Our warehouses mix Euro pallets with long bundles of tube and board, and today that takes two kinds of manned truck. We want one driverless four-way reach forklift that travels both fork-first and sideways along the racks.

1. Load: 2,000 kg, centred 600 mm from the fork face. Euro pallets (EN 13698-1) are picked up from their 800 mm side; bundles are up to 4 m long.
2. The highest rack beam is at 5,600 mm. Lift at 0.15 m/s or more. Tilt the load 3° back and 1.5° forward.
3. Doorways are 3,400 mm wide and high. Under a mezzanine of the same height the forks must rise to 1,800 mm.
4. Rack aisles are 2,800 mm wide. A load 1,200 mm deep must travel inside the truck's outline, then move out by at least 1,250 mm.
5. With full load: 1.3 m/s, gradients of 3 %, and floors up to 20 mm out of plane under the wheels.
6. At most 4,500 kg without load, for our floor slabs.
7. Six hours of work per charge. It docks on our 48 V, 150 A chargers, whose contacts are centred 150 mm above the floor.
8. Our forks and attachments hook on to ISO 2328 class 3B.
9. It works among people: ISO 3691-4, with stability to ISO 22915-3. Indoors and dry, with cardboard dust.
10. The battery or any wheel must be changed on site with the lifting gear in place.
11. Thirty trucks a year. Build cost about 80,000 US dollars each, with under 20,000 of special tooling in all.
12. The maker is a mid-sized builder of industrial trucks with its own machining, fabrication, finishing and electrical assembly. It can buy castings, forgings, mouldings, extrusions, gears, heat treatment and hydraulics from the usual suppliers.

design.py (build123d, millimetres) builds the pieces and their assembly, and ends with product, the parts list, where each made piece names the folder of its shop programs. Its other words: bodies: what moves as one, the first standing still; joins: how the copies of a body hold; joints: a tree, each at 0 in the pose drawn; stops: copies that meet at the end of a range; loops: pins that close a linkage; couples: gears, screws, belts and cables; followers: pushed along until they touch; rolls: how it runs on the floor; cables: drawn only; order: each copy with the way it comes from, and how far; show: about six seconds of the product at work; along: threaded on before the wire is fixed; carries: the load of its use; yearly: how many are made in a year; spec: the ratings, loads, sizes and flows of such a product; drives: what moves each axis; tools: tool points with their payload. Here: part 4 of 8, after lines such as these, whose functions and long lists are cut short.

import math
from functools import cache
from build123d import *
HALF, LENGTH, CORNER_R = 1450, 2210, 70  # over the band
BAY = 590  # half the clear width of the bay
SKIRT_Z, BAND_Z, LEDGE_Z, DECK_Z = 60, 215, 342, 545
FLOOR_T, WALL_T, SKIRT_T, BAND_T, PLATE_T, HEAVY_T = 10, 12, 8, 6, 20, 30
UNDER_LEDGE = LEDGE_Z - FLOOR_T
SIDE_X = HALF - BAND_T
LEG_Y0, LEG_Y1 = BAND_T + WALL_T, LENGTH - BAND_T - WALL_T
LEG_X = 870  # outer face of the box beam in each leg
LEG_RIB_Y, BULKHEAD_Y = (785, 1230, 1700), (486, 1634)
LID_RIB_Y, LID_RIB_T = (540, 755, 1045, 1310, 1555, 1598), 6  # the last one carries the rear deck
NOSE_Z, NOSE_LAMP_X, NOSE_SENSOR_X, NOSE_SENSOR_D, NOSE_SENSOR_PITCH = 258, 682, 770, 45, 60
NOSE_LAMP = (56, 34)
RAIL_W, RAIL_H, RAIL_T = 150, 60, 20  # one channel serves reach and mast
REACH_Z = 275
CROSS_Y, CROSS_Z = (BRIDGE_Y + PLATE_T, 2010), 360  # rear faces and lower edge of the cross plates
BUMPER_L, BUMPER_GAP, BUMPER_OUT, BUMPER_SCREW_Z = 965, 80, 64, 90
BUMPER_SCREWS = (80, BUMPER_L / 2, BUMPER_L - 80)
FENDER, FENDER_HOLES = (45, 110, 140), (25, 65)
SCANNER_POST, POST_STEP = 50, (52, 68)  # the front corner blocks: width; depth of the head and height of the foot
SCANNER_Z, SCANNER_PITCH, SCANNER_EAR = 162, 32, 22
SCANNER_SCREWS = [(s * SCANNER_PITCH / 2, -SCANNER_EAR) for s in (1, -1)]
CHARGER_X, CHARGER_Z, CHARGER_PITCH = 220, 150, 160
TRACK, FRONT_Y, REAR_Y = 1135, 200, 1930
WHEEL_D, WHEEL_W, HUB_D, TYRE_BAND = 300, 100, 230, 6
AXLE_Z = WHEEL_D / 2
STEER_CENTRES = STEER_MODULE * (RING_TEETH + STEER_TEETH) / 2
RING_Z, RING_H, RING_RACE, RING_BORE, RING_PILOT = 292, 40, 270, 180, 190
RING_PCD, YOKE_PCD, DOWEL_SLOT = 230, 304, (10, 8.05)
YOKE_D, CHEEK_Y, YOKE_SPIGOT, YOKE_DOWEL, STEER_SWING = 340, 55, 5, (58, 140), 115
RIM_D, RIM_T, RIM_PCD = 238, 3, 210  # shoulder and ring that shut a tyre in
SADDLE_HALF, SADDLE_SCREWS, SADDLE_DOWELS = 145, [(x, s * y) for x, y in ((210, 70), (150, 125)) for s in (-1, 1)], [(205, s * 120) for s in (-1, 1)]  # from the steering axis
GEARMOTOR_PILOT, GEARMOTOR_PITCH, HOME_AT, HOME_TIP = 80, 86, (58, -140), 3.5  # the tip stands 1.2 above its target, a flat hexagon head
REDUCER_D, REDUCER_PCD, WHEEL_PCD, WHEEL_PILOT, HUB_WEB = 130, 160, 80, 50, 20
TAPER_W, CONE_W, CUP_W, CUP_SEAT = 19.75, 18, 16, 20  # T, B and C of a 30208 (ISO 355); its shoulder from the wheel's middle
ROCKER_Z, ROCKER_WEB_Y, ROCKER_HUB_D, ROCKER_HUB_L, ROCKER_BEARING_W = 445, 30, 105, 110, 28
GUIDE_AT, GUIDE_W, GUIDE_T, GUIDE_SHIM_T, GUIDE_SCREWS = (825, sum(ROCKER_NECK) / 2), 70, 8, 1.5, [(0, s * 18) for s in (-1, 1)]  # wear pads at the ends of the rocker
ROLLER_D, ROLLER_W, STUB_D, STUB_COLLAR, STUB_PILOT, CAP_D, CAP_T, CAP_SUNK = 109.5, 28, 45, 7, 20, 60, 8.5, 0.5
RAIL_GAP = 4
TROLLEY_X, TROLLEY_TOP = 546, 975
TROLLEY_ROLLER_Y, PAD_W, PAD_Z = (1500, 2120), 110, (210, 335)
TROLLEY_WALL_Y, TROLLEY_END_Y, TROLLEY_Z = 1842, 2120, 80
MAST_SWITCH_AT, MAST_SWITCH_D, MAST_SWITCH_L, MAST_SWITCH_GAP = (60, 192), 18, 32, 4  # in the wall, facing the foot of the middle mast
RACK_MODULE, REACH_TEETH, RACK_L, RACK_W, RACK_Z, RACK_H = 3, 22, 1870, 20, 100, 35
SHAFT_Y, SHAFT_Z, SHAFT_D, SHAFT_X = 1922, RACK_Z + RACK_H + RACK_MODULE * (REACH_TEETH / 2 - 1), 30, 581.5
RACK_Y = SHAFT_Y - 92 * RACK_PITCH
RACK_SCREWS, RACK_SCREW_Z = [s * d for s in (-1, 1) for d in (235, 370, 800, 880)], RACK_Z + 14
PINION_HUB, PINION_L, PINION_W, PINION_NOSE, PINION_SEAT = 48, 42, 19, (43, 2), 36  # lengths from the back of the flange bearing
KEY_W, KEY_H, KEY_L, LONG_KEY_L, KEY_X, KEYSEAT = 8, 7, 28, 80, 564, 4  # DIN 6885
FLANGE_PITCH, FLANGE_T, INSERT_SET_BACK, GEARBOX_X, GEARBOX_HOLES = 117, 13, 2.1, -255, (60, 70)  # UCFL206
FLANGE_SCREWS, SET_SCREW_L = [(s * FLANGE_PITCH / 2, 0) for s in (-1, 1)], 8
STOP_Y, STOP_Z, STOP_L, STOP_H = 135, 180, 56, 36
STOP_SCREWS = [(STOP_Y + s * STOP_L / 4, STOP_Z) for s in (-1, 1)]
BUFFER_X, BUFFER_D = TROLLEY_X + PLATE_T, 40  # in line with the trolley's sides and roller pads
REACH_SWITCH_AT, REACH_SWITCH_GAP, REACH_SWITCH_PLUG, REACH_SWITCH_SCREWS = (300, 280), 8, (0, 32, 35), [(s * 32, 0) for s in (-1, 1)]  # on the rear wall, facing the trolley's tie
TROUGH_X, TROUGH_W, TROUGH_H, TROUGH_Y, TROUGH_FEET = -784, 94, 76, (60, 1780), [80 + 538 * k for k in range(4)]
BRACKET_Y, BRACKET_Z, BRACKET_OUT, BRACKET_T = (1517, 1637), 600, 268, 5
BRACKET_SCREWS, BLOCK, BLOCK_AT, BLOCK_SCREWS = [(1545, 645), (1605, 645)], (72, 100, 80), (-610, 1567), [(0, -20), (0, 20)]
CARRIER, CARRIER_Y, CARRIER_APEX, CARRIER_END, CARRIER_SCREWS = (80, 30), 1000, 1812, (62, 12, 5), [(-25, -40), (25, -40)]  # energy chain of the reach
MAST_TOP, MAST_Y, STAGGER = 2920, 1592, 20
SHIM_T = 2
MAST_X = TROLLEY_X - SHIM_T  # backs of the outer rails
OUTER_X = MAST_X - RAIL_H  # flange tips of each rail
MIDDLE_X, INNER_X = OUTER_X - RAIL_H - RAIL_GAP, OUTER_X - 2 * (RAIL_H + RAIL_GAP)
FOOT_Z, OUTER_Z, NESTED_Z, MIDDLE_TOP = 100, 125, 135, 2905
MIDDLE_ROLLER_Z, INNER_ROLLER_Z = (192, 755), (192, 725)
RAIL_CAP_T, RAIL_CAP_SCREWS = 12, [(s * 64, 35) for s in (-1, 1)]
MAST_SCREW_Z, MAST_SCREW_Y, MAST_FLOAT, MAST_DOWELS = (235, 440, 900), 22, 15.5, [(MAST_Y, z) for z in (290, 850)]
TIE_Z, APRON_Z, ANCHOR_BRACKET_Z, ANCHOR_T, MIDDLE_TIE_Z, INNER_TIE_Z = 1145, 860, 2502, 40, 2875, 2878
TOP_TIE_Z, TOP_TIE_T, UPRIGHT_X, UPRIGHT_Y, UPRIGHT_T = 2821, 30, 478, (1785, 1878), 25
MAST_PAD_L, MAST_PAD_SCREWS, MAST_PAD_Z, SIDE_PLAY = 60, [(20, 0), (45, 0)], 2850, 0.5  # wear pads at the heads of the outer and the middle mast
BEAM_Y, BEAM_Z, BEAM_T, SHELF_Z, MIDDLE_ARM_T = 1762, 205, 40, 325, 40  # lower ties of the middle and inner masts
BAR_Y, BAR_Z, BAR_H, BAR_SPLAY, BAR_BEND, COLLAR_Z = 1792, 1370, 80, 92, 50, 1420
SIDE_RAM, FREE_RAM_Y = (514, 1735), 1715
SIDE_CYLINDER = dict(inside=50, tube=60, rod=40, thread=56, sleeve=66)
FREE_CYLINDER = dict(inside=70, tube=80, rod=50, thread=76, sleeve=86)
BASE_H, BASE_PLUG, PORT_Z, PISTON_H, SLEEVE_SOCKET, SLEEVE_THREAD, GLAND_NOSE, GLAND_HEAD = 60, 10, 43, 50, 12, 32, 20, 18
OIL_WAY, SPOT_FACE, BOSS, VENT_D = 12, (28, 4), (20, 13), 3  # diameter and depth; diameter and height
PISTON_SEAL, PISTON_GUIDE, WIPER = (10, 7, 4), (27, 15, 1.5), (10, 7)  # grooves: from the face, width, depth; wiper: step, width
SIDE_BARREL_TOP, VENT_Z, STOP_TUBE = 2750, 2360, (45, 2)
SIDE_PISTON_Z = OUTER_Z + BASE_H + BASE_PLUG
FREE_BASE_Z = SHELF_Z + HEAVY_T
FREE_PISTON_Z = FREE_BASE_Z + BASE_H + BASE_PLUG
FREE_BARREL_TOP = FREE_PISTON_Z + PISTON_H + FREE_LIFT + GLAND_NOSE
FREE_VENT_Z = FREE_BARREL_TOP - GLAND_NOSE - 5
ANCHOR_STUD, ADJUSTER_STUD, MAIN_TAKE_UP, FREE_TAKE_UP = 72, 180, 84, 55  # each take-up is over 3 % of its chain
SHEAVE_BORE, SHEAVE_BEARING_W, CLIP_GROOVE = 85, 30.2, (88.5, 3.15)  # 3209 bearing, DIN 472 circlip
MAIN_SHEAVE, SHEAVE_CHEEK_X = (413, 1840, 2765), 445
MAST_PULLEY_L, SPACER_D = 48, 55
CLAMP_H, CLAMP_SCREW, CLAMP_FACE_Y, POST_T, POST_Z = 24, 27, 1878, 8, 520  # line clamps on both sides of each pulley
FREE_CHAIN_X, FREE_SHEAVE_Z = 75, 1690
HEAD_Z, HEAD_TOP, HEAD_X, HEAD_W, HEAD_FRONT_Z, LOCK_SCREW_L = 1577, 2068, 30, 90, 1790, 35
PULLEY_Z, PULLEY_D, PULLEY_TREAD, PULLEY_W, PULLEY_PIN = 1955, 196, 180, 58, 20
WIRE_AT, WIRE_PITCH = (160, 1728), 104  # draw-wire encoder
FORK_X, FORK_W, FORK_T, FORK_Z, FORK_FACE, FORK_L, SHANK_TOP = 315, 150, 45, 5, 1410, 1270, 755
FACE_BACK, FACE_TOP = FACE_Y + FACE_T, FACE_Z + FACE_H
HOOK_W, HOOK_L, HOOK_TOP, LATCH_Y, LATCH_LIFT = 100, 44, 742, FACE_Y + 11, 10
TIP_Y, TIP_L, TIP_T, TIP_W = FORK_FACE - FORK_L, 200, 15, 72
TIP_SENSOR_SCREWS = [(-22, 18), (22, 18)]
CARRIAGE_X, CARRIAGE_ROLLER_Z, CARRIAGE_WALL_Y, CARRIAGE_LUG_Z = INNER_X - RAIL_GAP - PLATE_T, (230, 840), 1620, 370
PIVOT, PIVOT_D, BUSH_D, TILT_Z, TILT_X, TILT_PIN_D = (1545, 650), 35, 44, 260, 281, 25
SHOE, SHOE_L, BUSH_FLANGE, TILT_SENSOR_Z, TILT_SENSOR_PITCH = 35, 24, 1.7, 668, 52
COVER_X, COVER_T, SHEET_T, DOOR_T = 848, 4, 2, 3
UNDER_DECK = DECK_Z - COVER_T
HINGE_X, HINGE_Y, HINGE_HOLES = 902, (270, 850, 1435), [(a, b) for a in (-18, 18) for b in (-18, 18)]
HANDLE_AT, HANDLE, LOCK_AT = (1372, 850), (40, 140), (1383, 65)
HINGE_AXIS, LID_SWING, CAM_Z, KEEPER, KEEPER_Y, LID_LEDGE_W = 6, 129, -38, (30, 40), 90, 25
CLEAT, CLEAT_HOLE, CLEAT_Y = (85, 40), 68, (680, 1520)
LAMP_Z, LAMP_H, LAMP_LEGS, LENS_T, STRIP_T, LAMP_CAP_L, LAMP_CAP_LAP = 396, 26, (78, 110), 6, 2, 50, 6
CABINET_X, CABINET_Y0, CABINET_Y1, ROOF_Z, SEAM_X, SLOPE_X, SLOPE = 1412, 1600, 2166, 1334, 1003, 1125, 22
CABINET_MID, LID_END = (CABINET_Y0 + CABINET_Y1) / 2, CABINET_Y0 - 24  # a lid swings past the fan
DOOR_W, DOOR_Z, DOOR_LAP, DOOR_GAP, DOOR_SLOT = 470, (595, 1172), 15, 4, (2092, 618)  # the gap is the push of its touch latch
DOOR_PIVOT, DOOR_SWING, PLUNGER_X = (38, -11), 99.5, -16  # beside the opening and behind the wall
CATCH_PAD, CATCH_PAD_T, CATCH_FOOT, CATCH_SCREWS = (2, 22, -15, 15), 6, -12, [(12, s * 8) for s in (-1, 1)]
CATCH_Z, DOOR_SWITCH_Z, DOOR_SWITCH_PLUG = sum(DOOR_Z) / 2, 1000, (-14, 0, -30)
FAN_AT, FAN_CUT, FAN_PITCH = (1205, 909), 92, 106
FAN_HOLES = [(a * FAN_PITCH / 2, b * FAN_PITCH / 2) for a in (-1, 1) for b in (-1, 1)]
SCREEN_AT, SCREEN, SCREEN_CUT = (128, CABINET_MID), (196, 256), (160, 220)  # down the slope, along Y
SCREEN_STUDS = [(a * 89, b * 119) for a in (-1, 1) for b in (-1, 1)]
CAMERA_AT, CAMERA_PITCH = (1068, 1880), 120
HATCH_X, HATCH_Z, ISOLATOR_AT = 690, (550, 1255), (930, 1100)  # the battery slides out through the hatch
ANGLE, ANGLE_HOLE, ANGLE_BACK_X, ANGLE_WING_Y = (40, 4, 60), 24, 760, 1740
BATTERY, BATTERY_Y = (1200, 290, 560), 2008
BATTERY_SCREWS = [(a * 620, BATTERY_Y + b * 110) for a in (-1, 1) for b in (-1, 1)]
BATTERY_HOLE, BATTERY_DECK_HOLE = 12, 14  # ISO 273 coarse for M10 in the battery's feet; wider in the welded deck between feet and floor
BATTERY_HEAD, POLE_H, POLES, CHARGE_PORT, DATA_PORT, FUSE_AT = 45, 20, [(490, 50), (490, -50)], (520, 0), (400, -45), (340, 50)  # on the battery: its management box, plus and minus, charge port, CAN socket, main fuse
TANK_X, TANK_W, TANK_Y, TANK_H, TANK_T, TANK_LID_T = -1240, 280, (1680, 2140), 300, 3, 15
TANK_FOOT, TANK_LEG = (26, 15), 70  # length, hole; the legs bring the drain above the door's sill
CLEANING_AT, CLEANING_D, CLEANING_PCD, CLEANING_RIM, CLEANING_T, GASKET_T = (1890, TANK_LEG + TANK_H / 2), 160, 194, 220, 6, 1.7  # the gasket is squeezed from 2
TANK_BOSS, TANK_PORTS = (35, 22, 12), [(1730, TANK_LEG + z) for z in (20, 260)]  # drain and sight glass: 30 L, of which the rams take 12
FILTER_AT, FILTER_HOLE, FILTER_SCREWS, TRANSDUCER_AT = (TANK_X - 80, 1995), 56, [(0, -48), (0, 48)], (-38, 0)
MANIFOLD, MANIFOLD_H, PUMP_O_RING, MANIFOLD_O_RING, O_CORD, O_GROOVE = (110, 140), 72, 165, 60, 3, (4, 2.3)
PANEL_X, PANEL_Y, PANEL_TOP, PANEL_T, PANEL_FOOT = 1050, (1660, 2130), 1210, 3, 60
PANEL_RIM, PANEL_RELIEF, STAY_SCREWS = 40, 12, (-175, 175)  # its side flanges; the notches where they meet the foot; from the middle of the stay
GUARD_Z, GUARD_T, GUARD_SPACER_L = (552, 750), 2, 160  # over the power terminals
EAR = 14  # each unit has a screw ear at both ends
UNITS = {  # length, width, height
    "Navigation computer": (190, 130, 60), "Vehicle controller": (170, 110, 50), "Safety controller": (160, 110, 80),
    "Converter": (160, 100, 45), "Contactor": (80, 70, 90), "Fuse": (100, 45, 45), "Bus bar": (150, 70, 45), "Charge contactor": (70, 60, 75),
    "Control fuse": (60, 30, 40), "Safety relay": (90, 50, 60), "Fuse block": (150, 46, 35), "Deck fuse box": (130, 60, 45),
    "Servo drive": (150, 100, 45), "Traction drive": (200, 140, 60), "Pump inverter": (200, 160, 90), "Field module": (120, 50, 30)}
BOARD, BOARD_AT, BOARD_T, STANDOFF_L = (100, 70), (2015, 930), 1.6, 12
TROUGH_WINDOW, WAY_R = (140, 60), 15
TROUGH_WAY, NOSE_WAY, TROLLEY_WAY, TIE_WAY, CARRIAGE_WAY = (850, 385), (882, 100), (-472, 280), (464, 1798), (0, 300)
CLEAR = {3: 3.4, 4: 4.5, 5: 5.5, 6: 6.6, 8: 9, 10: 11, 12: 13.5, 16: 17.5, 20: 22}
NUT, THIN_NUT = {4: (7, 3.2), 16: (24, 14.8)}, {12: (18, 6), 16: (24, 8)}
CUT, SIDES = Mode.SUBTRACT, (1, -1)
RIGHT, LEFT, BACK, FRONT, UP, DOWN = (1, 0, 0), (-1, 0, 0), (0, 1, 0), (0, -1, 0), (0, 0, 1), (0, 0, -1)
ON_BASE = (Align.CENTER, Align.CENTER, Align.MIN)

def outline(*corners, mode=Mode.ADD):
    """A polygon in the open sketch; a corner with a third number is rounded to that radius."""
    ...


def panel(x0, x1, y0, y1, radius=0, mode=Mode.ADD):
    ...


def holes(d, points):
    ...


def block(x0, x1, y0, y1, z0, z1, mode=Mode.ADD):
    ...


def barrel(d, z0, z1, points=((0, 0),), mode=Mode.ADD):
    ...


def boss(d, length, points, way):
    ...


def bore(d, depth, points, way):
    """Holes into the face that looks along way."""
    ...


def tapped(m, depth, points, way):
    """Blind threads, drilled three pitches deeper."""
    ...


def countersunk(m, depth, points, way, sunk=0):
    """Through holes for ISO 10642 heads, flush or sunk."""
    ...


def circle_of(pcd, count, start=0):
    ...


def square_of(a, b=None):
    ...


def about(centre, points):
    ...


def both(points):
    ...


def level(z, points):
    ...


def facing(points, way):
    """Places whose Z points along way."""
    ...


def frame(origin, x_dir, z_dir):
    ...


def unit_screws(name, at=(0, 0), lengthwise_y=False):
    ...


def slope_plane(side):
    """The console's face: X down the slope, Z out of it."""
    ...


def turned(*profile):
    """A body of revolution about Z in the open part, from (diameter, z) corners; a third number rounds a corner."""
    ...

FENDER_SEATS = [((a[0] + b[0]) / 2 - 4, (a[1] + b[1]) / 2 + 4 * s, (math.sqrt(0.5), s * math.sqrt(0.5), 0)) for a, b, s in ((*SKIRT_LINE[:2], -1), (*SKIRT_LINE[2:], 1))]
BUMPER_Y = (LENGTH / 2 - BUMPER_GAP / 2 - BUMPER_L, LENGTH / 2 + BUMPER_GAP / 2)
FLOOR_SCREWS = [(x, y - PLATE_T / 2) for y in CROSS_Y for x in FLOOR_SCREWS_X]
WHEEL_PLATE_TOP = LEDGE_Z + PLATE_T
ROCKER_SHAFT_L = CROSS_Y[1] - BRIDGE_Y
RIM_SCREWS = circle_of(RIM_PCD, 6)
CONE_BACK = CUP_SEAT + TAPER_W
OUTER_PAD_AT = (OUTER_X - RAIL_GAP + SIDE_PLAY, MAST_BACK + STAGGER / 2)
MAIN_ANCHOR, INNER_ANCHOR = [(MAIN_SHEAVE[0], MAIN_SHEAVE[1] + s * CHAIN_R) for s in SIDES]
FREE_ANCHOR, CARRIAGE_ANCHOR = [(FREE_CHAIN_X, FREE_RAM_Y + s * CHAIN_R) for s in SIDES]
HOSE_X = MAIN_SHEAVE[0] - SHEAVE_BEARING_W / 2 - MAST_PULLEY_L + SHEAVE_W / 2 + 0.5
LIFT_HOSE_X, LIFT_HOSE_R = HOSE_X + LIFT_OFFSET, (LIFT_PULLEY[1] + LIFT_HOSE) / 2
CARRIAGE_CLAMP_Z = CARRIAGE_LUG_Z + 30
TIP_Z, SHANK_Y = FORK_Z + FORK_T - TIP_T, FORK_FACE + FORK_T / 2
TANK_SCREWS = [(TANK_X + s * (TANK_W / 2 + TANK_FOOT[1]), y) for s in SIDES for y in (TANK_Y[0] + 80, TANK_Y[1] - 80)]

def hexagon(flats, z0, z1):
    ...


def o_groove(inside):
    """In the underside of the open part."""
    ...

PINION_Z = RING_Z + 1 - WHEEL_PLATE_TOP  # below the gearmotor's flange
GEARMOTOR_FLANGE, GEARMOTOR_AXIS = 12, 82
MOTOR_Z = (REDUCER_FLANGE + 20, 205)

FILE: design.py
def make_return_filter():
    """Tank-top type: the element lifts out under the screw cap."""
    with BuildPart() as p:
        turned((0, -200), (FILTER_HOLE - 1, -200), (FILTER_HOLE - 1, 0), (72, 0), (72, 45), (0, 45))
        hexagon(32, 45, 57)
        with BuildSketch():
            SlotOverall(116, 30, rotation=90)
            holes(CLEAR[8], FILTER_SCREWS)
        extrude(amount=12)
        o_groove(MANIFOLD_O_RING)
    return p.part


def port_plug(window_d=0):
    with BuildPart() as p:
        barrel(TANK_BOSS[1], -TANK_BOSS[2], 0)
        hexagon(27, 0, 8)
        if window_d:
            bore(window_d, 2, [(0, 0, 8)], UP)
    return p.part


def make_filler():
    with BuildPart() as p:
        turned((0, -12), (20, -12), (20, 0), (32, 0), (32, 20), (50, 20), (50, 50), (0, 50))
    return p.part


# ================================================================ bought electrics and fittings
BATTERY_TOP = BATTERY[2] + BATTERY_HEAD
FUSE_SCREWS = level(BATTERY_TOP, unit_screws("Fuse", FUSE_AT))


def make_battery():
    length, width, height = BATTERY
    with BuildPart() as p:
        with BuildSketch():
            RectangleRounded(length, width, 8)
        extrude(amount=height)
        block(-length / 2 - 40, length / 2 + 40, -width / 2 + 10, width / 2 - 10, 0, 6)
        barrel(BATTERY_HOLE, 0, 6, [(x, y - BATTERY_Y) for x, y in BATTERY_SCREWS], CUT)
        block(200, 540, -90, 90, height, BATTERY_TOP)  # battery management
        barrel(24, BATTERY_TOP, BATTERY_TOP + POLE_H, POLES)
        barrel(32, BATTERY_TOP, BATTERY_TOP + POLE_H, [CHARGE_PORT])
        barrel(12, BATTERY_TOP, BATTERY_TOP + POLE_H, [DATA_PORT])  # keyed M12 socket
        tapped(5, 8, FUSE_SCREWS, UP)
        for x in (-450, 100):  # lifting eyes
            block(x - 30, x + 30, -5, 5, height, height + 55)
            bore(26, 10, [(x, 5, height + 30)], BACK)
    return p.part


def electric_unit(name):
    """A finned case on a base with two ears; its plugs lie along the -Y side."""
    length, width, height = UNITS[name]
    with BuildPart() as p:
        with BuildSketch():
            RectangleRounded(length + 2 * EAR, width, 4)
            holes(CLEAR[5], unit_screws(name))
        extrude(amount=4)
        block(-length / 2, length / 2, -width / 2, width / 2, 4, height - 8)
        with Locations((0, width * 0.14, height - 8)):
            with GridLocations(12, 0, int(length / 12), 1):
                Box(4, width * 0.7, 8, align=ON_BASE)
        with Locations((0, -width * 0.36, height - 8)):
            with GridLocations(length / 3.2, 0, 3, 1):
                Box(length / 5, width * 0.2, 8, align=ON_BASE)
    return p.part


def switch_gear(name):
    """An insulating body on a base with two ears, and a pair of M8 poles."""
    length, width, height = UNITS[name]
    with BuildPart() as p:
        with BuildSketch():
            RectangleRounded(length + 2 * EAR, width, 4)
            holes(CLEAR[5], unit_screws(name))
        extrude(amount=4)
        block(-length / 2, length / 2, -width / 2, width / 2, 4, height - 14)
        barrel(14, height - 14, height, [(s * (length / 2 - 16), 0) for s in SIDES])
    return p.part


FUSE_WAYS = {"Fuse block": 8, "Deck fuse box": 4}


def way_x(name, k):
    return UNITS[name][0] * ((k + 0.5) / FUSE_WAYS[name] - 0.5)


def fuse_box(name):
    """A row of fuses between a feed stud and a two-pole terminal for each way."""
    length, width, height = UNITS[name]
    with BuildPart() as p:
        with BuildSketch():
            RectangleRounded(length + 2 * EAR, width, 4)
            holes(CLEAR[5], unit_screws(name))
        extrude(amount=4)
        block(-length / 2, length / 2, -width / 2, width / 2, 4, height - 8)
        barrel(12, height - 8, height, [(0, width * 0.34)])
        for x in (way_x(name, k) for k in range(FUSE_WAYS[name])):
            block(x - 3, x + 3, -8, 8, height - 8, height)
            block(x - 7, x + 7, -width * 0.46, -width * 0.26, height - 8, height)
    return p.part


def make_scanner():
    """Z stands out of the skirt, Y is up; the optics lie in the gap under the band."""
    with BuildPart() as p:
        block(-30, 30, -30, -14, 0, 5)
        block(-30, 30, -14, 18, 0, 58)
        boss(52, 30, [(0, 18, 30)], BACK)
        barrel(CLEAR[5], 0, 5, SCANNER_SCREWS, CUT)
    return p.part


def make_safety_edge():
    with BuildPart() as p:
        with BuildSketch():
            outline((6, 1), (BUMPER_OUT, 1, 12), (BUMPER_OUT, 59, 20), (6, 59))
            panel(16, BUMPER_OUT - 8, 10, 50, 12, CUT)
        extrude(amount=2 * BUMPER_L + BUMPER_GAP)
    return p.part


def make_charge_contacts():
    with BuildPart() as p:
        block(-100, 100, -45, 45, 0, 12)
        for s in SIDES:
            block(s * 8, s * 62, -35, 35, 12, 16)
        barrel(CLEAR[8], 0, 12, [(s * CHARGER_PITCH / 2, 0) for s in SIDES], CUT)
    return p.part


NOSE_SENSOR_SCREWS = [(s * NOSE_SENSOR_PITCH / 2, 18) for s in SIDES]


def make_nose_sensor():
    """Its flange lies behind the band, its face just inside the hole."""
    with BuildPart() as p:
        with BuildSketch():
            RectangleRounded(76, 54, 8)
            holes(4, NOSE_SENSOR_SCREWS)
        extrude(amount=-10)
        barrel(NOSE_SENSOR_D - 1, -40, 2)
    return p.part


def make_nose_lamp():
    with BuildPart() as p:
        with BuildSketch():
            SlotOverall(NOSE_LAMP[0] - 0.6, NOSE_LAMP[1] - 0.6, rotation=90)
        extrude(amount=4)
    return p.part


def make_tip_sensor():
    with BuildPart() as p:
        with BuildSketch():
            panel(-34, 34, 2, 36, 3)
            holes(CLEAR[4], TIP_SENSOR_SCREWS)
        extrude(amount=-12)
    return p.part


def make_tilt_sensor():
    with BuildPart() as p:
        with BuildSketch():
            RectangleRounded(TILT_SENSOR_PITCH + 12, 30, 3)
            holes(CLEAR[4], both([(TILT_SENSOR_PITCH / 2, 0)]))
        extrude(amount=4)
        block(-20, 20, -15, 15, 4, 20)
    return p.part


def make_wire_encoder():
    with BuildPart() as p:
        with BuildSketch():
            RectangleRounded(WIRE_PITCH + 16, 60, 4)
            holes(CLEAR[6], [(s * WIRE_PITCH / 2, 0) for s in SIDES])
        extrude(amount=5)
        block(-40, 40, -30, 30, 5, 68)
        barrel(14, 68, 78)
    return p.part


def hinge_leaf(side, *knuckles):
    """A leaf toward side in the open part; each knuckle runs from one y to another."""
    with BuildSketch() as plate:
        panel(side * 6.2, side * 30, -30, 30, 3)
    extrude(plate.sketch, amount=5)
    for y0, y1 in knuckles:
        block(0, side * 10, y0, y1, 0, 5)
        boss(11.6, y1 - y0, [(0, y0, HINGE_AXIS)], BACK)
    countersunk(5, 5, level(5, [at for at in HINGE_HOLES if at[0] * side > 0]), UP)


def make_hinge():
    with BuildPart() as p:
        hinge_leaf(-1, (-30, -14.05), (14.05, 30))
        boss(6, 60, [(0, -30, HINGE_AXIS)], BACK)
    return p.part


def make_hinge_leaf():
    with BuildPart() as p:
        hinge_leaf(1, (-14, 14))
        bore(6.05, 60, [(0, 30, HINGE_AXIS)], BACK)
    return p.part


HANDLE_SCREWS = [(0, s * (HANDLE[1] / 2 - 8)) for s in SIDES]


def make_handle():
    with BuildPart() as p:
        with BuildSketch():
            RectangleRounded(*HANDLE, 5)
        extrude(amount=3)
        with BuildSketch():
            RectangleRounded(HANDLE[0] - 10.6, HANDLE[1] - 34.6, 4)
        extrude(amount=-18)
        block(-12, 12, -48, 48, -15, 3, CUT)
        countersunk(4, 3, level(3, HANDLE_SCREWS), UP)
    return p.part


def panel_fitting(*head):
    """A 22 mm panel part: threaded neck below z = 0, and the (diameter, z) corners of its head."""
    with BuildPart() as p:
        turned((0, -36), (20, -36), (20, -14), (22, -14), (22, 0), *head, (0, head[-1][1]))
    return p.part


def make_lid_lock():
    housing = panel_fitting((30, 0), (28, 3))
    with BuildPart() as p:
        add(housing)
        barrel(12.1, -36, 3, mode=CUT)
        barrel(18.1, -6.05, 3, mode=CUT)
    return p.part


def make_lock_spindle():
    with BuildPart() as p:
        turned((0, CAM_Z), (16, CAM_Z), (16, -36.05), (12, -36.05), (12, -6), (18, -6), (18, 2.5), (0, 2.5))
        block(-4, 4, -4, 4, CAM_Z - 4, CAM_Z)
        block(-6, 6, -1, 1, -0.5, 2.5, CUT)
        tapped(4, 10, [(0, 0, CAM_Z - 4)], DOWN)
    return p.part


def make_lock_cam():
    with BuildPart() as p:
        with BuildSketch(Plane.XY.offset(CAM_Z)):
            panel(-10, 50, -10, 10, 8)
            Rectangle(8, 8, mode=CUT)
        extrude(amount=-4)
    return p.part


def make_isolator():
    """Goes in from behind the wall; its poles point up and down."""
    with BuildPart() as p:
        turned((0, -46), (64, -46), (64, -SHEET_T), (22, -SHEET_T), (22, 12), (0, 12))
        block(-4, 4, -4, 4, 12, 24)  # square spindle
        boss(18, 88, [(0, -44, -28)], BACK)
        tapped(4, 9, [(0, 0, 24)], UP)
    return p.part


def make_isolator_lever():
    with BuildPart() as p:
        barrel(26, 13, 30)
        block(-6, 6, 0, 45, 16, 30)
        block(-4.1, 4.1, -4.1, 4.1, 13, 24, CUT)
        bore(CLEAR[4], 6, [(0, 0, 30)], UP)
        bore(8, 4, [(0, 0, 30)], UP)
    return p.part


def make_push_button():
    return panel_fitting((30, 0), (29, 6), (22, 6), (22, 8))


def make_stop_button():
    return panel_fitting((30, 0), (30, 12), (22, 12), (22, 20), (42, 20), (42, 30), (30, 36))


def knob_switch(height):
    body = panel_fitting((30, 0), (30, 10), (24, 10), (24, 16))
    with BuildPart() as p:
        add(body)
        block(-4, 4, -12, 12, 16, height)
    return p.part


def make_service_port():
    body = panel_fitting((26, 0), (26, 1))
    with BuildPart() as p:
        add(body)
        with BuildSketch():
            RectangleRounded(76, 26, 6)
        extrude(amount=3)
    return p.part


def make_touch_panel():
    with BuildPart() as p:
        with BuildSketch():
            RectangleRounded(*SCREEN, 5)
        extrude(amount=5)
        block(-SCREEN[0] / 2 + 18, SCREEN[0] / 2 - 18, -SCREEN[1] / 2 + 16, SCREEN[1] / 2 - 16, 4.4, 5, CUT)
        with BuildSketch():
            RectangleRounded(SCREEN_CUT[0] - 1, SCREEN_CUT[1] - 1, 3)
        extrude(amount=-36)
        barrel(4, -10, 0, SCREEN_STUDS)
    return p.part


def make_camera():
    with BuildPart() as p:
        with BuildSketch():
            RectangleRounded(78, 210, 16)
        extrude(amount=44)
        fillet(p.edges().group_by(Axis.Z)[-1], 4)
        bore(24, 2, [(39, y, 23) for y in (-62, 0, 62)], RIGHT)
        tapped(5, 10, [(0, s * CAMERA_PITCH / 2, 0) for s in SIDES], DOWN)
    return p.part


def make_filter_fan():
    with BuildPart() as p:
        with BuildSketch():
            RectangleRounded(124, 124, 4)
            holes(CLEAR[4], FAN_HOLES)
        extrude(amount=18)
        barrel(8, 6, 18, FAN_HOLES, CUT)
        with Locations((0, 0, 18)):
            with GridLocations(0, 11, 1, 10):  # louvres
                Box(92, 6, 20, mode=CUT)
        block(-45, 45, -45, 45, -38, 0)
        with BuildSketch(Plane.XY.offset(-38)):
            Circle(42)
            Circle(18, mode=CUT)
        extrude(amount=30, mode=CUT)
    return p.part


def edge_guard(size, t=COVER_T):
    """A rubber channel round a cable window; the sheet lies on z = 0."""
    with BuildPart() as p:
        with BuildSketch(Plane.XY.offset(-1.5)):
            RectangleRounded(size[0] + 6, size[1] + 6, WAY_R + 3)
            RectangleRounded(size[0] - 4, size[1] - 4, WAY_R - 2, mode=CUT)
        extrude(amount=t + 3)
        with BuildSketch():
            RectangleRounded(size[0] + 6, size[1] + 6, WAY_R + 3)
            RectangleRounded(*size, WAY_R, mode=CUT)
        extrude(amount=t, mode=CUT)
    return p.part


def make_guard_spacer():
    with BuildPart() as p:
        hexagon(8, 0, GUARD_SPACER_L)
        barrel(5, -8, 0)
        tapped(5, 10, [(0, 0, GUARD_SPACER_L)], UP)
    return p.part


def make_door_hinge():
    """Two lugs and a pin, welded inside the wall (z = 0 is its outer face)."""
    x, z = DOOR_PIVOT
    with BuildPart() as p:
        for s in SIDES:
            block(x - 10, x + 10, s * 20.05, s * 26, z - 7, -SHEET_T)
        boss(6, 52, [(x, -26, z)], BACK)
    return p.part


def make_door_arm():
    """A gooseneck that swings the door clear of the wall; its straight leg is the stop."""
    x, z = DOOR_PIVOT
    with BuildPart() as p:
        with BuildSketch(Plane.XZ):
            with Locations(DOOR_PIVOT):
                Circle(47)
                Circle(42, mode=CUT)
            panel(x + 2.5, x + 50, z - 50, z + 50, mode=CUT)
            panel(x - 50, x + 50, DOOR_GAP, z + 50, mode=CUT)
            panel(x - 2.5, x + 2.5, z - 44, z)
            panel(-30, -4, DOOR_GAP - 3, DOOR_GAP)
            with Locations(DOOR_PIVOT):
                Circle(6)
            holes(6.05, [DOOR_PIVOT])
        extrude(amount=20, both=True)
    return p.part


def make_door_catch():
    """Push to open: its heart cam and spring throw the door 10 ajar once the plunger is pushed in; they aren't drawn."""
    with BuildPart() as p:
        block(-28, 0, *CATCH_PAD[2:], -22, -SHEET_T)
        block(0, *CATCH_PAD[1:], CATCH_FOOT, -SHEET_T - CATCH_PAD_T)
        barrel(CLEAR[4], CATCH_FOOT, 0, CATCH_SCREWS, CUT)
        barrel(10.1, -22, 0, [(PLUNGER_X, 0)], CUT)
        barrel(14.1, -10 - DOOR_GAP, -6, [(PLUNGER_X, 0)], CUT)
    return p.part


def make_door_switch():
    """Sees the steel door 6 away, and loses it when the latch throws it ajar."""
    x, y, z = DOOR_SWITCH_PLUG
    with BuildPart() as p:
        block(-28, 0, *CATCH_PAD[2:], -22, -SHEET_T)
        block(0, *CATCH_PAD[1:], CATCH_FOOT, -SHEET_T - CATCH_PAD_T)
        barrel(12, z, -22, [(x, y)])
        barrel(CLEAR[4], CATCH_FOOT, 0, CATCH_SCREWS, CUT)
    return p.part


def make_catch_plunger():
    """Its magnet holds the door."""
    with BuildPart() as p:
        barrel(10, -18, DOOR_GAP, [(PLUNGER_X, 0)])
        barrel(14, -10, -6, [(PLUNGER_X, 0)])
    return p.part


# ================================================================ where the copies stand
def on_x(x):
    """A plate drawn in (y, z), thick toward +X."""
    return frame((x, 0, 0), BACK, RIGHT)


def on_y(y):
    """A plate drawn in (x, z), thick from its rear face toward the front."""
    return frame((0, y, 0), RIGHT, FRONT)


def on_z(z):
    return Pos(0, 0, z)


def pair_x(x, t):
    return [on_x(x), on_x(-x - t)]


def pair_y(y, t):
    return [on_y(y), frame((0, y - t, 0), LEFT, BACK)]


def pair_z(z, t):
    return [on_z(z), frame((0, 0, z + t), LEFT, DOWN)]


def outward(x, points):
    """Places on the faces at +x and -x whose Z points away from the middle."""
    return [at for s in SIDES for at in facing([(s * x, y, z) for y, z in points], (s, 0, 0))]


def inward(x, points):
    return [at for s in SIDES for at in facing([(s * x, y, z) for y, z in points], (-s, 0, 0))]


def each(places, *local):
    return [at * step for at in places for step in local]


def spots(z, points, way=UP):
    return facing(level(z, points), way)


HERE, OVER = Location(), Rot(180, 0, 0)
TURNED = Pos(0, LENGTH, 0) * Rot(0, 0, 180)  # the right side's place on the left
SIDE_PLACES = [HERE, TURNED]

# Wheel stations: two driven on one diagonal, then the two idlers.
STATIONS = {"front left": (-TRACK, FRONT_Y), "rear right": (TRACK, REAR_Y), "front right": (TRACK, FRONT_Y), "rear left": (-TRACK, REAR_Y)}
WHEELS = [Pos(x, y) * Rot(0, 0, 180 * (y == REAR_Y)) for x, y in STATIONS.values()]
AXLES = each(WHEELS, frame((0, 0, AXLE_Z), LEFT, BACK))
DRIVEN, IDLERS = AXLES[:2], AXLES[2:]
PINIONS = each(WHEELS, Pos(0, STEER_CENTRES, WHEEL_PLATE_TOP) * Rot(0, 0, -90))
GEARMOTORS = [Pos(at.position) * Rot(0, 0, 180 * (at.position.X > 0)) for at in PINIONS]
ROCKER = frame((0, REAR_Y, ROCKER_Z), RIGHT, FRONT)
ROCKER_BEARINGS = each([ROCKER, ROCKER * OVER], on_z(ROCKER_HUB_L / 2 - ROCKER_BEARING_W))
GUIDE_SEATS = [frame((x, y, z), (-way[1], 0, 0), way) for y, way in ((CROSS_Y[0], BACK), (CROSS_Y[1] - PLATE_T, FRONT)) for x, z in both([GUIDE_AT])]
SADDLES = [Pos(s * TRACK, REAR_Y, WHEEL_PLATE_TOP) * Rot(0, 0, 90 + 90 * s) for s in SIDES]
IDLER_ENDS = each(IDLERS, HERE, OVER)
SHAFT = frame((0, SHAFT_Y, SHAFT_Z), DOWN, RIGHT)
SHAFT_ENDS = [SHAFT, SHAFT * OVER]
FLANGES = [frame((s * TROLLEY_X, SHAFT_Y, SHAFT_Z), BACK, (-s, 0, 0)) for s in SIDES]
STUBS = (outward(BAY - RAIL_GAP, [(y, REACH_Z) for y in TROLLEY_ROLLER_Y]) + outward(OUTER_X - RAIL_GAP, [(MAST_Y, z) for z in MIDDLE_ROLLER_Z])
         + outward(MIDDLE_X - RAIL_GAP, [(MAST_Y + STAGGER, z) for z in INNER_ROLLER_Z]) + outward(INNER_X - RAIL_GAP, [(MAST_Y, z) for z in CARRIAGE_ROLLER_Z]))
SHEAVE_STUBS = inward(SHEAVE_CHEEK_X, [MAIN_SHEAVE[1:]])
SHEAVES = inward(MAIN_SHEAVE[0], [MAIN_SHEAVE[1:]]) + outward(FREE_CHAIN_X, [(FREE_RAM_Y, FREE_SHEAVE_Z)])
CAPS = each(STUBS, on_z(STUB_COLLAR + ROLLER_W))
SHEAVE_FACES = each(SHEAVES, on_z(SHEAVE_BEARING_W / 2))
SHEAVE_CAPS = each(SHEAVE_FACES[:2], on_z(MAST_PULLEY_L)) + SHEAVE_FACES[2:]
PULLEY_END = facing([(HEAD_X + WALL_T, FREE_RAM_Y, PULLEY_Z)], RIGHT)
SIDE_RAMS, FREE_RAM = [Pos(*at) for at in both([SIDE_RAM])], [Pos(0, FREE_RAM_Y)]
SIDE_GLAND_Z, FREE_GLAND_Z = SIDE_BARREL_TOP - GLAND_NOSE, FREE_BARREL_TOP - GLAND_NOSE
WIPER_Z = GLAND_NOSE + SLEEVE_THREAD + GLAND_HEAD - WIPER[1]
VENT_Y = SIDE_RAM[1] + SIDE_CYLINDER["tube"] / 2
BOSSES = facing(both([(SIDE_RAM[0], VENT_Y, VENT_Z)]), BACK) + facing([(FREE_CYLINDER["tube"] / 2, FREE_RAM_Y, FREE_VENT_Z)], RIGHT)
PISTON_SEATS = each(SIDE_RAMS, on_z(SIDE_PISTON_Z + 25) * OVER) + each(FREE_RAM, on_z(FREE_PISTON_Z + 25) * OVER)
ANCHOR_CLAMPS = [frame((s * HOSE_X, CLAMP_FACE_Y, ANCHOR_BRACKET_Z + ANCHOR_T / 2), (s, 0, 0), BACK) for s in SIDES]
POST_CLAMPS = [frame((LIFT_HOSE_X + CLAMP_H / 2, MAIN_SHEAVE[1] - LIFT_HOSE_R, POST_Z), BACK, LEFT), frame((-HOSE_X, INNER_ANCHOR[1] + CLAMP_H / 2, POST_Z), LEFT, FRONT)]
HOSE_CLAMPS = [ANCHOR_CLAMPS[0], POST_CLAMPS[0]]
LINE_CLAMPS = [ANCHOR_CLAMPS[1], POST_CLAMPS[1], frame((0, BAR_Y + PLATE_T, BAR_Z + BAR_H / 2), RIGHT, BACK), frame((0, CARRIAGE_WALL_Y - PLATE_T, CARRIAGE_CLAMP_Z), RIGHT, FRONT)]
CARRIER_FOOT, CARRIER_HEAD = Pos(TROUGH_X, CARRIER_Y, LEDGE_Z + SHEET_T), frame((TROUGH_X, BRACKET_Y[1], BRACKET_Z - BRACKET_T), LEFT, DOWN)
TROUGH_CLEATS = [Pos(TROUGH_X + TROUGH_W / 2, y, LEDGE_Z) for y in TROUGH_FEET]


def rails_at(tips, y, z):
    """The right and the left rail of a stage, by their flanges' tips."""
    return [frame((s * (tips + RAIL_H), y, z), (0, s, 0), UP) for s in SIDES]


RAIL_CAPS = (rails_at(MIDDLE_X, MAST_Y + STAGGER, MIDDLE_TOP - RAIL_CAP_T) + rails_at(INNER_X, MAST_Y, MAST_TOP - RAIL_CAP_T)
             + each(rails_at(INNER_X, MAST_Y, NESTED_Z + RAIL_CAP_T), Rot(0, 180, 0)))
TILT_SENSOR = frame((0, FACE_BACK, TILT_SENSOR_Z), LEFT, BACK)

ANCHOR_SEATS = [(MAIN_ANCHOR, ANCHOR_BRACKET_Z, ANCHOR_T), (INNER_ANCHOR, SHELF_Z, HEAVY_T), (FREE_ANCHOR, COLLAR_Z, PLATE_T), (CARRIAGE_ANCHOR, CARRIAGE_LUG_Z, PLATE_T)]
# Each chain has a plain anchor at its moving end, and at its fixed end an adjuster that its nuts draw down by the take-up.
ANCHORS, CHECK_NUTS = [[Pos(x, y, z + t) for at, z, t in ANCHOR_SEATS[k::2] for x, y in both([at])] for k in (1, 0)]
ADJUSTERS = each(CHECK_NUTS[:2], on_z(THIN_NUT[16][1] + MAIN_TAKE_UP)) + each(CHECK_NUTS[2:], on_z(THIN_NUT[16][1] + FREE_TAKE_UP))
MAST_PADS = ([frame((x, y, TOP_TIE_Z + TOP_TIE_T), (s, 0, 0), UP) for s, (x, y) in zip(SIDES, both([OUTER_PAD_AT]))]
             + [frame((s * (MIDDLE_X - RAIL_GAP + SIDE_PLAY), MAST_Y + STAGGER - RAIL_W / 2, MAST_PAD_Z), (s, 0, 0), FRONT) for s in SIDES])
BURST_VALVES = each([frame(at, LEFT, BACK) for at in both([(SIDE_RAM[0], VENT_Y, OUTER_Z + PORT_Z)])]
                    + [frame((0, FREE_RAM_Y + FREE_CYLINDER["tube"] / 2, FREE_BASE_Z + PORT_Z), UP, BACK)], on_z(-SPOT_FACE[1]))
LOCK_SEAT = facing([(0, FREE_RAM_Y - HEAD_W / 2, FREE_SHEAVE_Z)], FRONT)
TILT_CYLINDERS = [frame((s * TILT_X, CARRIAGE_WALL_Y, TILT_Z), LEFT, BACK) for s in SIDES]
TIPS, LATCHES = spots(TIP_Z, both([(FORK_X, TIP_Y)])), spots(HOOK_TOP, both([(FORK_X, LATCH_Y)]))
BUMPERS = each(SIDE_PLACES, *[frame((SIDE_X, y + BUMPER_L, SKIRT_Z), RIGHT, FRONT) for y in BUMPER_Y])
CORNER_SEATS = each(SIDE_PLACES, *[frame((x, y, SKIRT_Z), way, UP) for x, y, way in FENDER_SEATS])
POST_SEATS, FENDERS = CORNER_SEATS[::3], CORNER_SEATS[1:3]
SCANNERS = [frame((SIDE_X, LENGTH / 2, SCANNER_Z), BACK, RIGHT), frame((-SIDE_X, LENGTH / 2, SCANNER_Z), FRONT, LEFT), frame((0, LENGTH - BAND_T, SCANNER_Z), LEFT, BACK)]
CORNER_SCANNERS = each(POST_SEATS, frame((POST_STEP[0], 0, SCANNER_Z - SKIRT_Z), BACK, RIGHT))
RACKS = [frame((s * BAY, RACK_Y, RACK_Z), (0, -s, 0), (-s, 0, 0)) for s in SIDES]
NOSE_SENSORS = [frame((s * NOSE_SENSOR_X, BAND_T, NOSE_Z), RIGHT, FRONT) for s in SIDES]
REACH_SWITCH = on_y(LEG_Y1) * Pos(*REACH_SWITCH_AT)
CHARGER = frame((CHARGER_X, LENGTH - BAND_T, CHARGER_Z), LEFT, BACK)
CORNERS = [Pos(sx * (HALF - CORNER_R), y, LAMP_Z) * turn for sx, y, turn in
           ((1, CORNER_R, HERE), (-1, CORNER_R, Rot(0, 180, 0)), (1, LENGTH - CORNER_R, OVER), (-1, LENGTH - CORNER_R, Rot(0, 0, 180)))]
LAMP_CAPS = each(CORNERS, frame((-LAMP_LEGS[0], -CORNER_R, 0), LEFT, FRONT), frame((CORNER_R, LAMP_LEGS[1], 0), BACK, RIGHT))
CLEATS = [frame((s * x, y, LEDGE_Z), (s * way, 0, 0), UP) for s in SIDES for x, way in ((COVER_X + COVER_T, 1), (HALF - COVER_T, -1)) for y in CLEAT_Y]
HINGES = [frame((s * HINGE_X, y, DECK_Z), (s, 0, 0), UP) for s in SIDES for y in HINGE_Y]
HANDLES, LOCKS = spots(DECK_Z, both([HANDLE_AT])), spots(DECK_Z, both([LOCK_AT]))
SPINDLES = [at * Rot(0, 0, 90 - s * 65) for at, s in zip(LOCKS, SIDES)]  # locked: the cam lies under its keeper
ISOLATOR = frame((ISOLATOR_AT[0], CABINET_Y1, ISOLATOR_AT[1]), LEFT, BACK)
FANS = [frame((s * FAN_AT[0], CABINET_Y0, FAN_AT[1]), RIGHT, FRONT) for s in SIDES]
ANGLES = ([frame((s * ANGLE_BACK_X, CABINET_Y1 - SHEET_T, DECK_Z), FRONT, LEFT) for s in SIDES]
          + [frame((s * (COVER_X + SHEET_T), ANGLE_WING_Y, DECK_Z), (s, 0, 0), (0, -s, 0)) for s in SIDES])
TANK_FEET = [frame((x, y, DECK_Z), RIGHT if x > TANK_X else LEFT, UP) * Pos(-TANK_FOOT[1], 0) for x, y in TANK_SCREWS]
TANK_FACE = TANK_X - TANK_W / 2
TANK_BOSSES = facing([(TANK_FACE, y, DECK_Z + z) for y, z in TANK_PORTS], LEFT)
HAND_HOLE = frame((TANK_FACE, CLEANING_AT[0], DECK_Z + CLEANING_AT[1]), FRONT, LEFT)
PANEL_FACE = on_x(PANEL_X + PANEL_T)
BOARD_PLACE = on_x(PANEL_X + STANDOFF_L) * Pos(*BOARD_AT)
STAY = frame((PANEL_X, CABINET_MID, PANEL_TOP), LEFT, FRONT)
STAY_SEATS = facing([(PANEL_X - ANGLE[1], CABINET_MID + y, PANEL_TOP - ANGLE_HOLE) for y in STAY_SCREWS], LEFT)
LYING = Rot(0, 0, 90)
GROMMETS = ["Control grommet", "Hose grommet", "Inverter grommet", "Trough grommet"]


def console(side, *points):
    return [slope_plane(side).location * Pos(u, side * y) for u, y in points]


def door_edge(way, heights):
    """Places on the inside of both doors, at the rear (1) or front (-1) edge of the opening."""
    y = CABINET_MID + way * (DOOR_W / 2 - DOOR_LAP)
    return [frame((s * CABINET_X, y, z), (0, way, 0), (s, 0, 0)) for s in SIDES for z in heights]


DOOR_HINGES, DOOR_PADS = door_edge(-1, (DOOR_Z[0] + 100, DOOR_Z[1] - 100)), door_edge(1, (CATCH_Z, DOOR_SWITCH_Z))
DOOR_CATCHES = DOOR_PADS[::2]
PLACES = {
    # frame
    "Leg floor": pair_z(SKIRT_Z, FLOOR_T),
    "Bay wall": pair_x(BAY, WALL_T),
    "Leg rib": [at for y in LEG_RIB_Y for at in pair_y(y, FLOOR_T)],
    "Reach rail": [frame((s * (BAY + RAIL_H), BAND_T, REACH_Z), (0, 0, -s), BACK) for s in SIDES],
    "Leg wall": pair_x(LEG_X - WALL_T, WALL_T),
    "Bulkhead": [at for y in BULKHEAD_Y for at in pair_y(y, FLOOR_T)],
    "Nose plate": pair_y(LEG_Y0, WALL_T),
    "Rear wall": [on_y(LENGTH - BAND_T)],
    "Side skirt": SIDE_PLACES,
    "Deck plate right": [on_z(UNDER_LEDGE)],
    "Deck plate left": pair_z(UNDER_LEDGE, FLOOR_T)[1:],
    "Band right": [HERE], "Band left": [HERE], "Rear band": [HERE],
    "Cross plate": [on_y(CROSS_Y[0])], "Rear cross plate": [on_y(CROSS_Y[1])],
    "Bay cheek": pair_x(COVER_X, FLOOR_T),
    "Lid rib": [at for y in LID_RIB_Y for at in pair_y(y, LID_RIB_T)],
    "Rocker pad": pair_z(LEDGE_Z, PLATE_T),
    "Battery floor": [on_z(UNDER_DECK - FLOOR_T)],
    "Floor screw": spots(UNDER_DECK, FLOOR_SCREWS),
    "Bumper rail": BUMPERS,
    "Bumper screw": each(BUMPERS, *facing([(6, BUMPER_SCREW_Z - SKIRT_Z, d) for d in BUMPER_SCREWS], RIGHT)),
    "Safety edge": BUMPERS[1::2],
    "Fender": FENDERS, "Scanner post": each(POST_SEATS, Rot(90, 0, 0)),
    "Fender screw": each(CORNER_SEATS, *facing([(-SKIRT_T, 0, z) for z in FENDER_HOLES], LEFT)),
    "Scanner": SCANNERS, "Corner scanner": CORNER_SCANNERS,
    "Scanner screw": each(SCANNERS + CORNER_SCANNERS, *spots(5, SCANNER_SCREWS)),
    "Charge contacts": [CHARGER],
    "Charger screw": each([CHARGER], *spots(12, [(s * CHARGER_PITCH / 2, 0) for s in SIDES])),
    "Nose sensor": NOSE_SENSORS,
    "Nose screw": each(NOSE_SENSORS, *spots(BAND_T, NOSE_SENSOR_SCREWS)),
    "Nose lamp": [frame((s * NOSE_LAMP_X, BAND_T, NOSE_Z), RIGHT, FRONT) for s in SIDES],
    "Rack": RACKS,
    "Rack screw": each(RACKS, *spots(RACK_W, [(d, RACK_SCREW_Z - RACK_Z) for d in RACK_SCREWS])),
    "Reach stop": [frame((BAY, 2 * STOP_Y, 0), FRONT, LEFT), on_x(-BAY)],
    "Stop screw": inward(BAY - PLATE_T, STOP_SCREWS),
    "Buffer": facing(both([(BUFFER_X, LEG_Y1, REACH_Z)]), FRONT),
    "Reach switch": [REACH_SWITCH], "Reach switch screw": each([REACH_SWITCH], *spots(5, REACH_SWITCH_SCREWS)),
    "Trough": [Pos(TROUGH_X, 0, LEDGE_Z)],
    "Trough end": [Pos(TROUGH_X, 0, LEDGE_Z) * on_y(TROUGH_Y[0])],
    "Trough foot": TROUGH_CLEATS, "Trough screw": each(TROUGH_CLEATS, Pos(CLEAT_HOLE, 0, COVER_T)),
    "Carrier foot": [CARRIER_FOOT], "Carrier foot screw": each([CARRIER_FOOT], *spots(CARRIER_END[2], CARRIER_SCREWS)),
    # rocker and wheel units
    "Rocker web": [on_y(REAR_Y - ROCKER_WEB_Y), on_y(REAR_Y + ROCKER_WEB_Y + PLATE_T)],
    "Rocker spacer": [Pos(0, REAR_Y) * at for x in (480, 860) for at in pair_x(x, PLATE_T)],
    "Rocker hub": [ROCKER], "Rocker saddle": SADDLES,
    "Saddle dowel": each(SADDLES, *spots(-15, SADDLE_DOWELS)), "Saddle screw": each(SADDLES, *spots(-PLATE_T, SADDLE_SCREWS, DOWN)),
    "Rocker bearing inner": ROCKER_BEARINGS, "Rocker bearing outer": ROCKER_BEARINGS,
    "Rocker sleeve": [ROCKER * on_z(ROCKER_BEARING_W - ROCKER_HUB_L / 2)],
    "Rocker washer": [ROCKER * on_z(ROCKER_HUB_L / 2)],
    "Rocker shaft": [ROCKER * on_z(-ROCKER_SHAFT_L / 2)],
    "Guide shim": GUIDE_SEATS, "Rocker guide": each(GUIDE_SEATS, on_z(GUIDE_SHIM_T)),
    "Guide washer": each(GUIDE_SEATS, *spots(-PLATE_T, GUIDE_SCREWS, DOWN)), "Guide screw": each(GUIDE_SEATS, *spots(-PLATE_T - 1.6, GUIDE_SCREWS, DOWN)),
    "Axle washer": each(IDLERS, on_z(CHEEK_Y + PLATE_T)) + [ROCKER * on_z(ROCKER_SHAFT_L / 2)],
    "Axle screw": each(IDLERS, on_z(CHEEK_Y + PLATE_T + 6)) + [ROCKER * on_z(ROCKER_SHAFT_L / 2 + 6)],
    "Wheel plate": each(WHEELS, on_z(LEDGE_Z)),
    "Slewing hub": WHEELS, "Slewing ring": WHEELS,
    "Ring screw": each(WHEELS, *spots(WHEEL_PLATE_TOP, circle_of(RING_PCD, 12, 15))),
    "Yoke ring": each(WHEELS, on_z(RING_Z - PLATE_T)), "Yoke dowel": each(WHEELS, Pos(*YOKE_DOWEL, RING_Z - PLATE_T)),
    "Yoke screw": each(WHEELS, *spots(RING_Z - PLATE_T, circle_of(YOKE_PCD, 8), DOWN)),
    "Drive cheek": each(DRIVEN, on_z(CHEEK_Y)),
    "Idler cheek": each(IDLERS, on_z(CHEEK_Y)), "Floating cheek": each(IDLERS, on_z(-CHEEK_Y - PLATE_T)),
    "Reducer housing": DRIVEN, "Reducer output": DRIVEN, "Traction stator": DRIVEN, "Traction rotor": DRIVEN,
    "Traction brake": each(DRIVEN, on_z(MOTOR_Z[1])),
    "Traction encoder": each(DRIVEN, on_z(MOTOR_Z[1] + 25)),
    "Reducer screw": each(DRIVEN, *spots(CHEEK_Y, circle_of(REDUCER_PCD, 8, 22.5), DOWN)),
    "Drive hub": DRIVEN, "Idler hub": IDLERS, "Tyre": AXLES, "Tyre band": AXLES,
    "Rim ring": each(AXLES, on_z(WHEEL_W / 2)), "Rim screw": each(AXLES, *spots(WHEEL_W / 2 + RIM_T, RIM_SCREWS)),
    "Wheel screw": each(DRIVEN, *spots(-WHEEL_W / 2 - RIM_T, circle_of(WHEEL_PCD, 8), DOWN)),
    "Idler axle": each(IDLERS, on_z(-CHEEK_Y - PLATE_T)),
    "Idler sleeve": each(IDLERS, on_z(CONE_W - CONE_BACK)),
    "Taper cone": each(IDLER_ENDS, on_z(CUP_SEAT)), "Taper cup": each(IDLER_ENDS, on_z(CUP_SEAT)),
    "Hub seal": each(IDLER_ENDS, on_z(CONE_BACK + 1)),
    "Seal sleeve": each(IDLERS, on_z(CONE_BACK)),
    "Steering gearmotor": GEARMOTORS, "Steering output": PINIONS,
    "Gearmotor screw": each(GEARMOTORS, *spots(GEARMOTOR_FLANGE, square_of(GEARMOTOR_PITCH))),
    "Steering pinion": each(PINIONS, on_z(PINION_Z)),
    "Pinion washer": each(PINIONS, on_z(PINION_Z) * OVER) + each(SHAFT_ENDS, on_z(TROLLEY_X + PINION_SEAT)) + PULLEY_END,
    "Pinion screw": each(PINIONS, on_z(PINION_Z - 6) * OVER) + each(SHAFT_ENDS, on_z(TROLLEY_X + PINION_SEAT + 6)) + each(PULLEY_END, on_z(6)),
    "Home switch": each(WHEELS, Pos(*HOME_AT, WHEEL_PLATE_TOP)), "Home target": each(WHEELS, Pos(*HOME_AT, RING_Z + RING_H)),
    # trolley
    "Trolley side right": [on_x(TROLLEY_X)], "Trolley side left": [on_x(-TROLLEY_X - PLATE_T)],
    "Trolley floor": [on_z(TROLLEY_Z)], "Trolley wall": [on_y(TROLLEY_WALL_Y)], "Trolley tie": [on_y(TROLLEY_END_Y)],
    "Roller pad": [Pos(0, y) * on_x(x) for x in (TROLLEY_X + PLATE_T, -TROLLEY_X - 2 * PLATE_T) for y in TROLLEY_ROLLER_Y],
    "Stop lug": pair_x(TROLLEY_X + PLATE_T, PLATE_T), "Roller stub": STUBS,
    "Roller": each(STUBS, on_z(STUB_COLLAR)), "Roller race": each(STUBS, on_z(STUB_COLLAR)),
    "Thrust cap": CAPS, "Sheave cap": SHEAVE_CAPS,
    "Cap screw": each(CAPS + SHEAVE_CAPS, on_z(CAP_T - CAP_SUNK)),
    "Flange housing": FLANGES, "Flange insert": FLANGES,
    "Flange washer": each(FLANGES, *spots(FLANGE_T, FLANGE_SCREWS)), "Flange screw": each(FLANGES, *spots(FLANGE_T + 2.5, FLANGE_SCREWS)),
    "Reach gearmotor": [Pos(GEARBOX_X, SHAFT_Y, SHAFT_Z)], "Reach output": [SHAFT * on_z(GEARBOX_X)],
    "Gearbox screw": facing([(x, TROLLEY_WALL_Y - PLATE_T, z) for x, z in about((GEARBOX_X, SHAFT_Z), square_of(*GEARBOX_HOLES))], FRONT),
    "Reach shaft": [SHAFT],
    "Key": each(SHAFT_ENDS, frame((SHAFT_D / 2 - KEYSEAT, 0, KEY_X), UP, RIGHT)),
    "Long key": [SHAFT * frame((SHAFT_D / 2 - KEYSEAT, 0, GEARBOX_X), UP, RIGHT)],
    "Reach pinion": each(SHAFT_ENDS, on_z(TROLLEY_X)),
    "Mast switch": facing([(MAST_SWITCH_AT[0], TROLLEY_WALL_Y, MAST_SWITCH_AT[1])], BACK),
    "Chain bracket": [HERE],
    "Bracket screw": facing([(-TROLLEY_X - PLATE_T - BRACKET_T, y, z) for y, z in BRACKET_SCREWS], LEFT),
    "Hose block": [Pos(*BLOCK_AT, BRACKET_Z - BRACKET_T)],
    "Block screw": spots(BRACKET_Z, about(BLOCK_AT, BLOCK_SCREWS)),
    "Carrier head": [CARRIER_HEAD], "Carrier head screw": each([CARRIER_HEAD], *spots(CARRIER_END[2], CARRIER_SCREWS)),
    # outer mast and its cylinders
    "Outer rail": rails_at(OUTER_X, MAST_Y, OUTER_Z),
    "Mast foot": [on_z(FOOT_Z)], "Outer tie": [on_z(TIE_Z)], "Outer apron": [on_y(TROLLEY_WALL_Y)],
    "Anchor bracket": pair_z(ANCHOR_BRACKET_Z, ANCHOR_T), "Anchor rib": pair_x(UPRIGHT_X, UPRIGHT_T), "Top tie": [on_z(TOP_TIE_Z)],
    "Mast pad": MAST_PADS, "Mast pad screw": each(MAST_PADS, *spots(STAGGER, MAST_PAD_SCREWS)), "Tie grommet": spots(TIE_Z, both([TIE_WAY])),
    "Mast shim": each(pair_x(MAST_X, SHIM_T), *[Pos(MAST_Y, z) for z in MAST_SCREW_Z]),
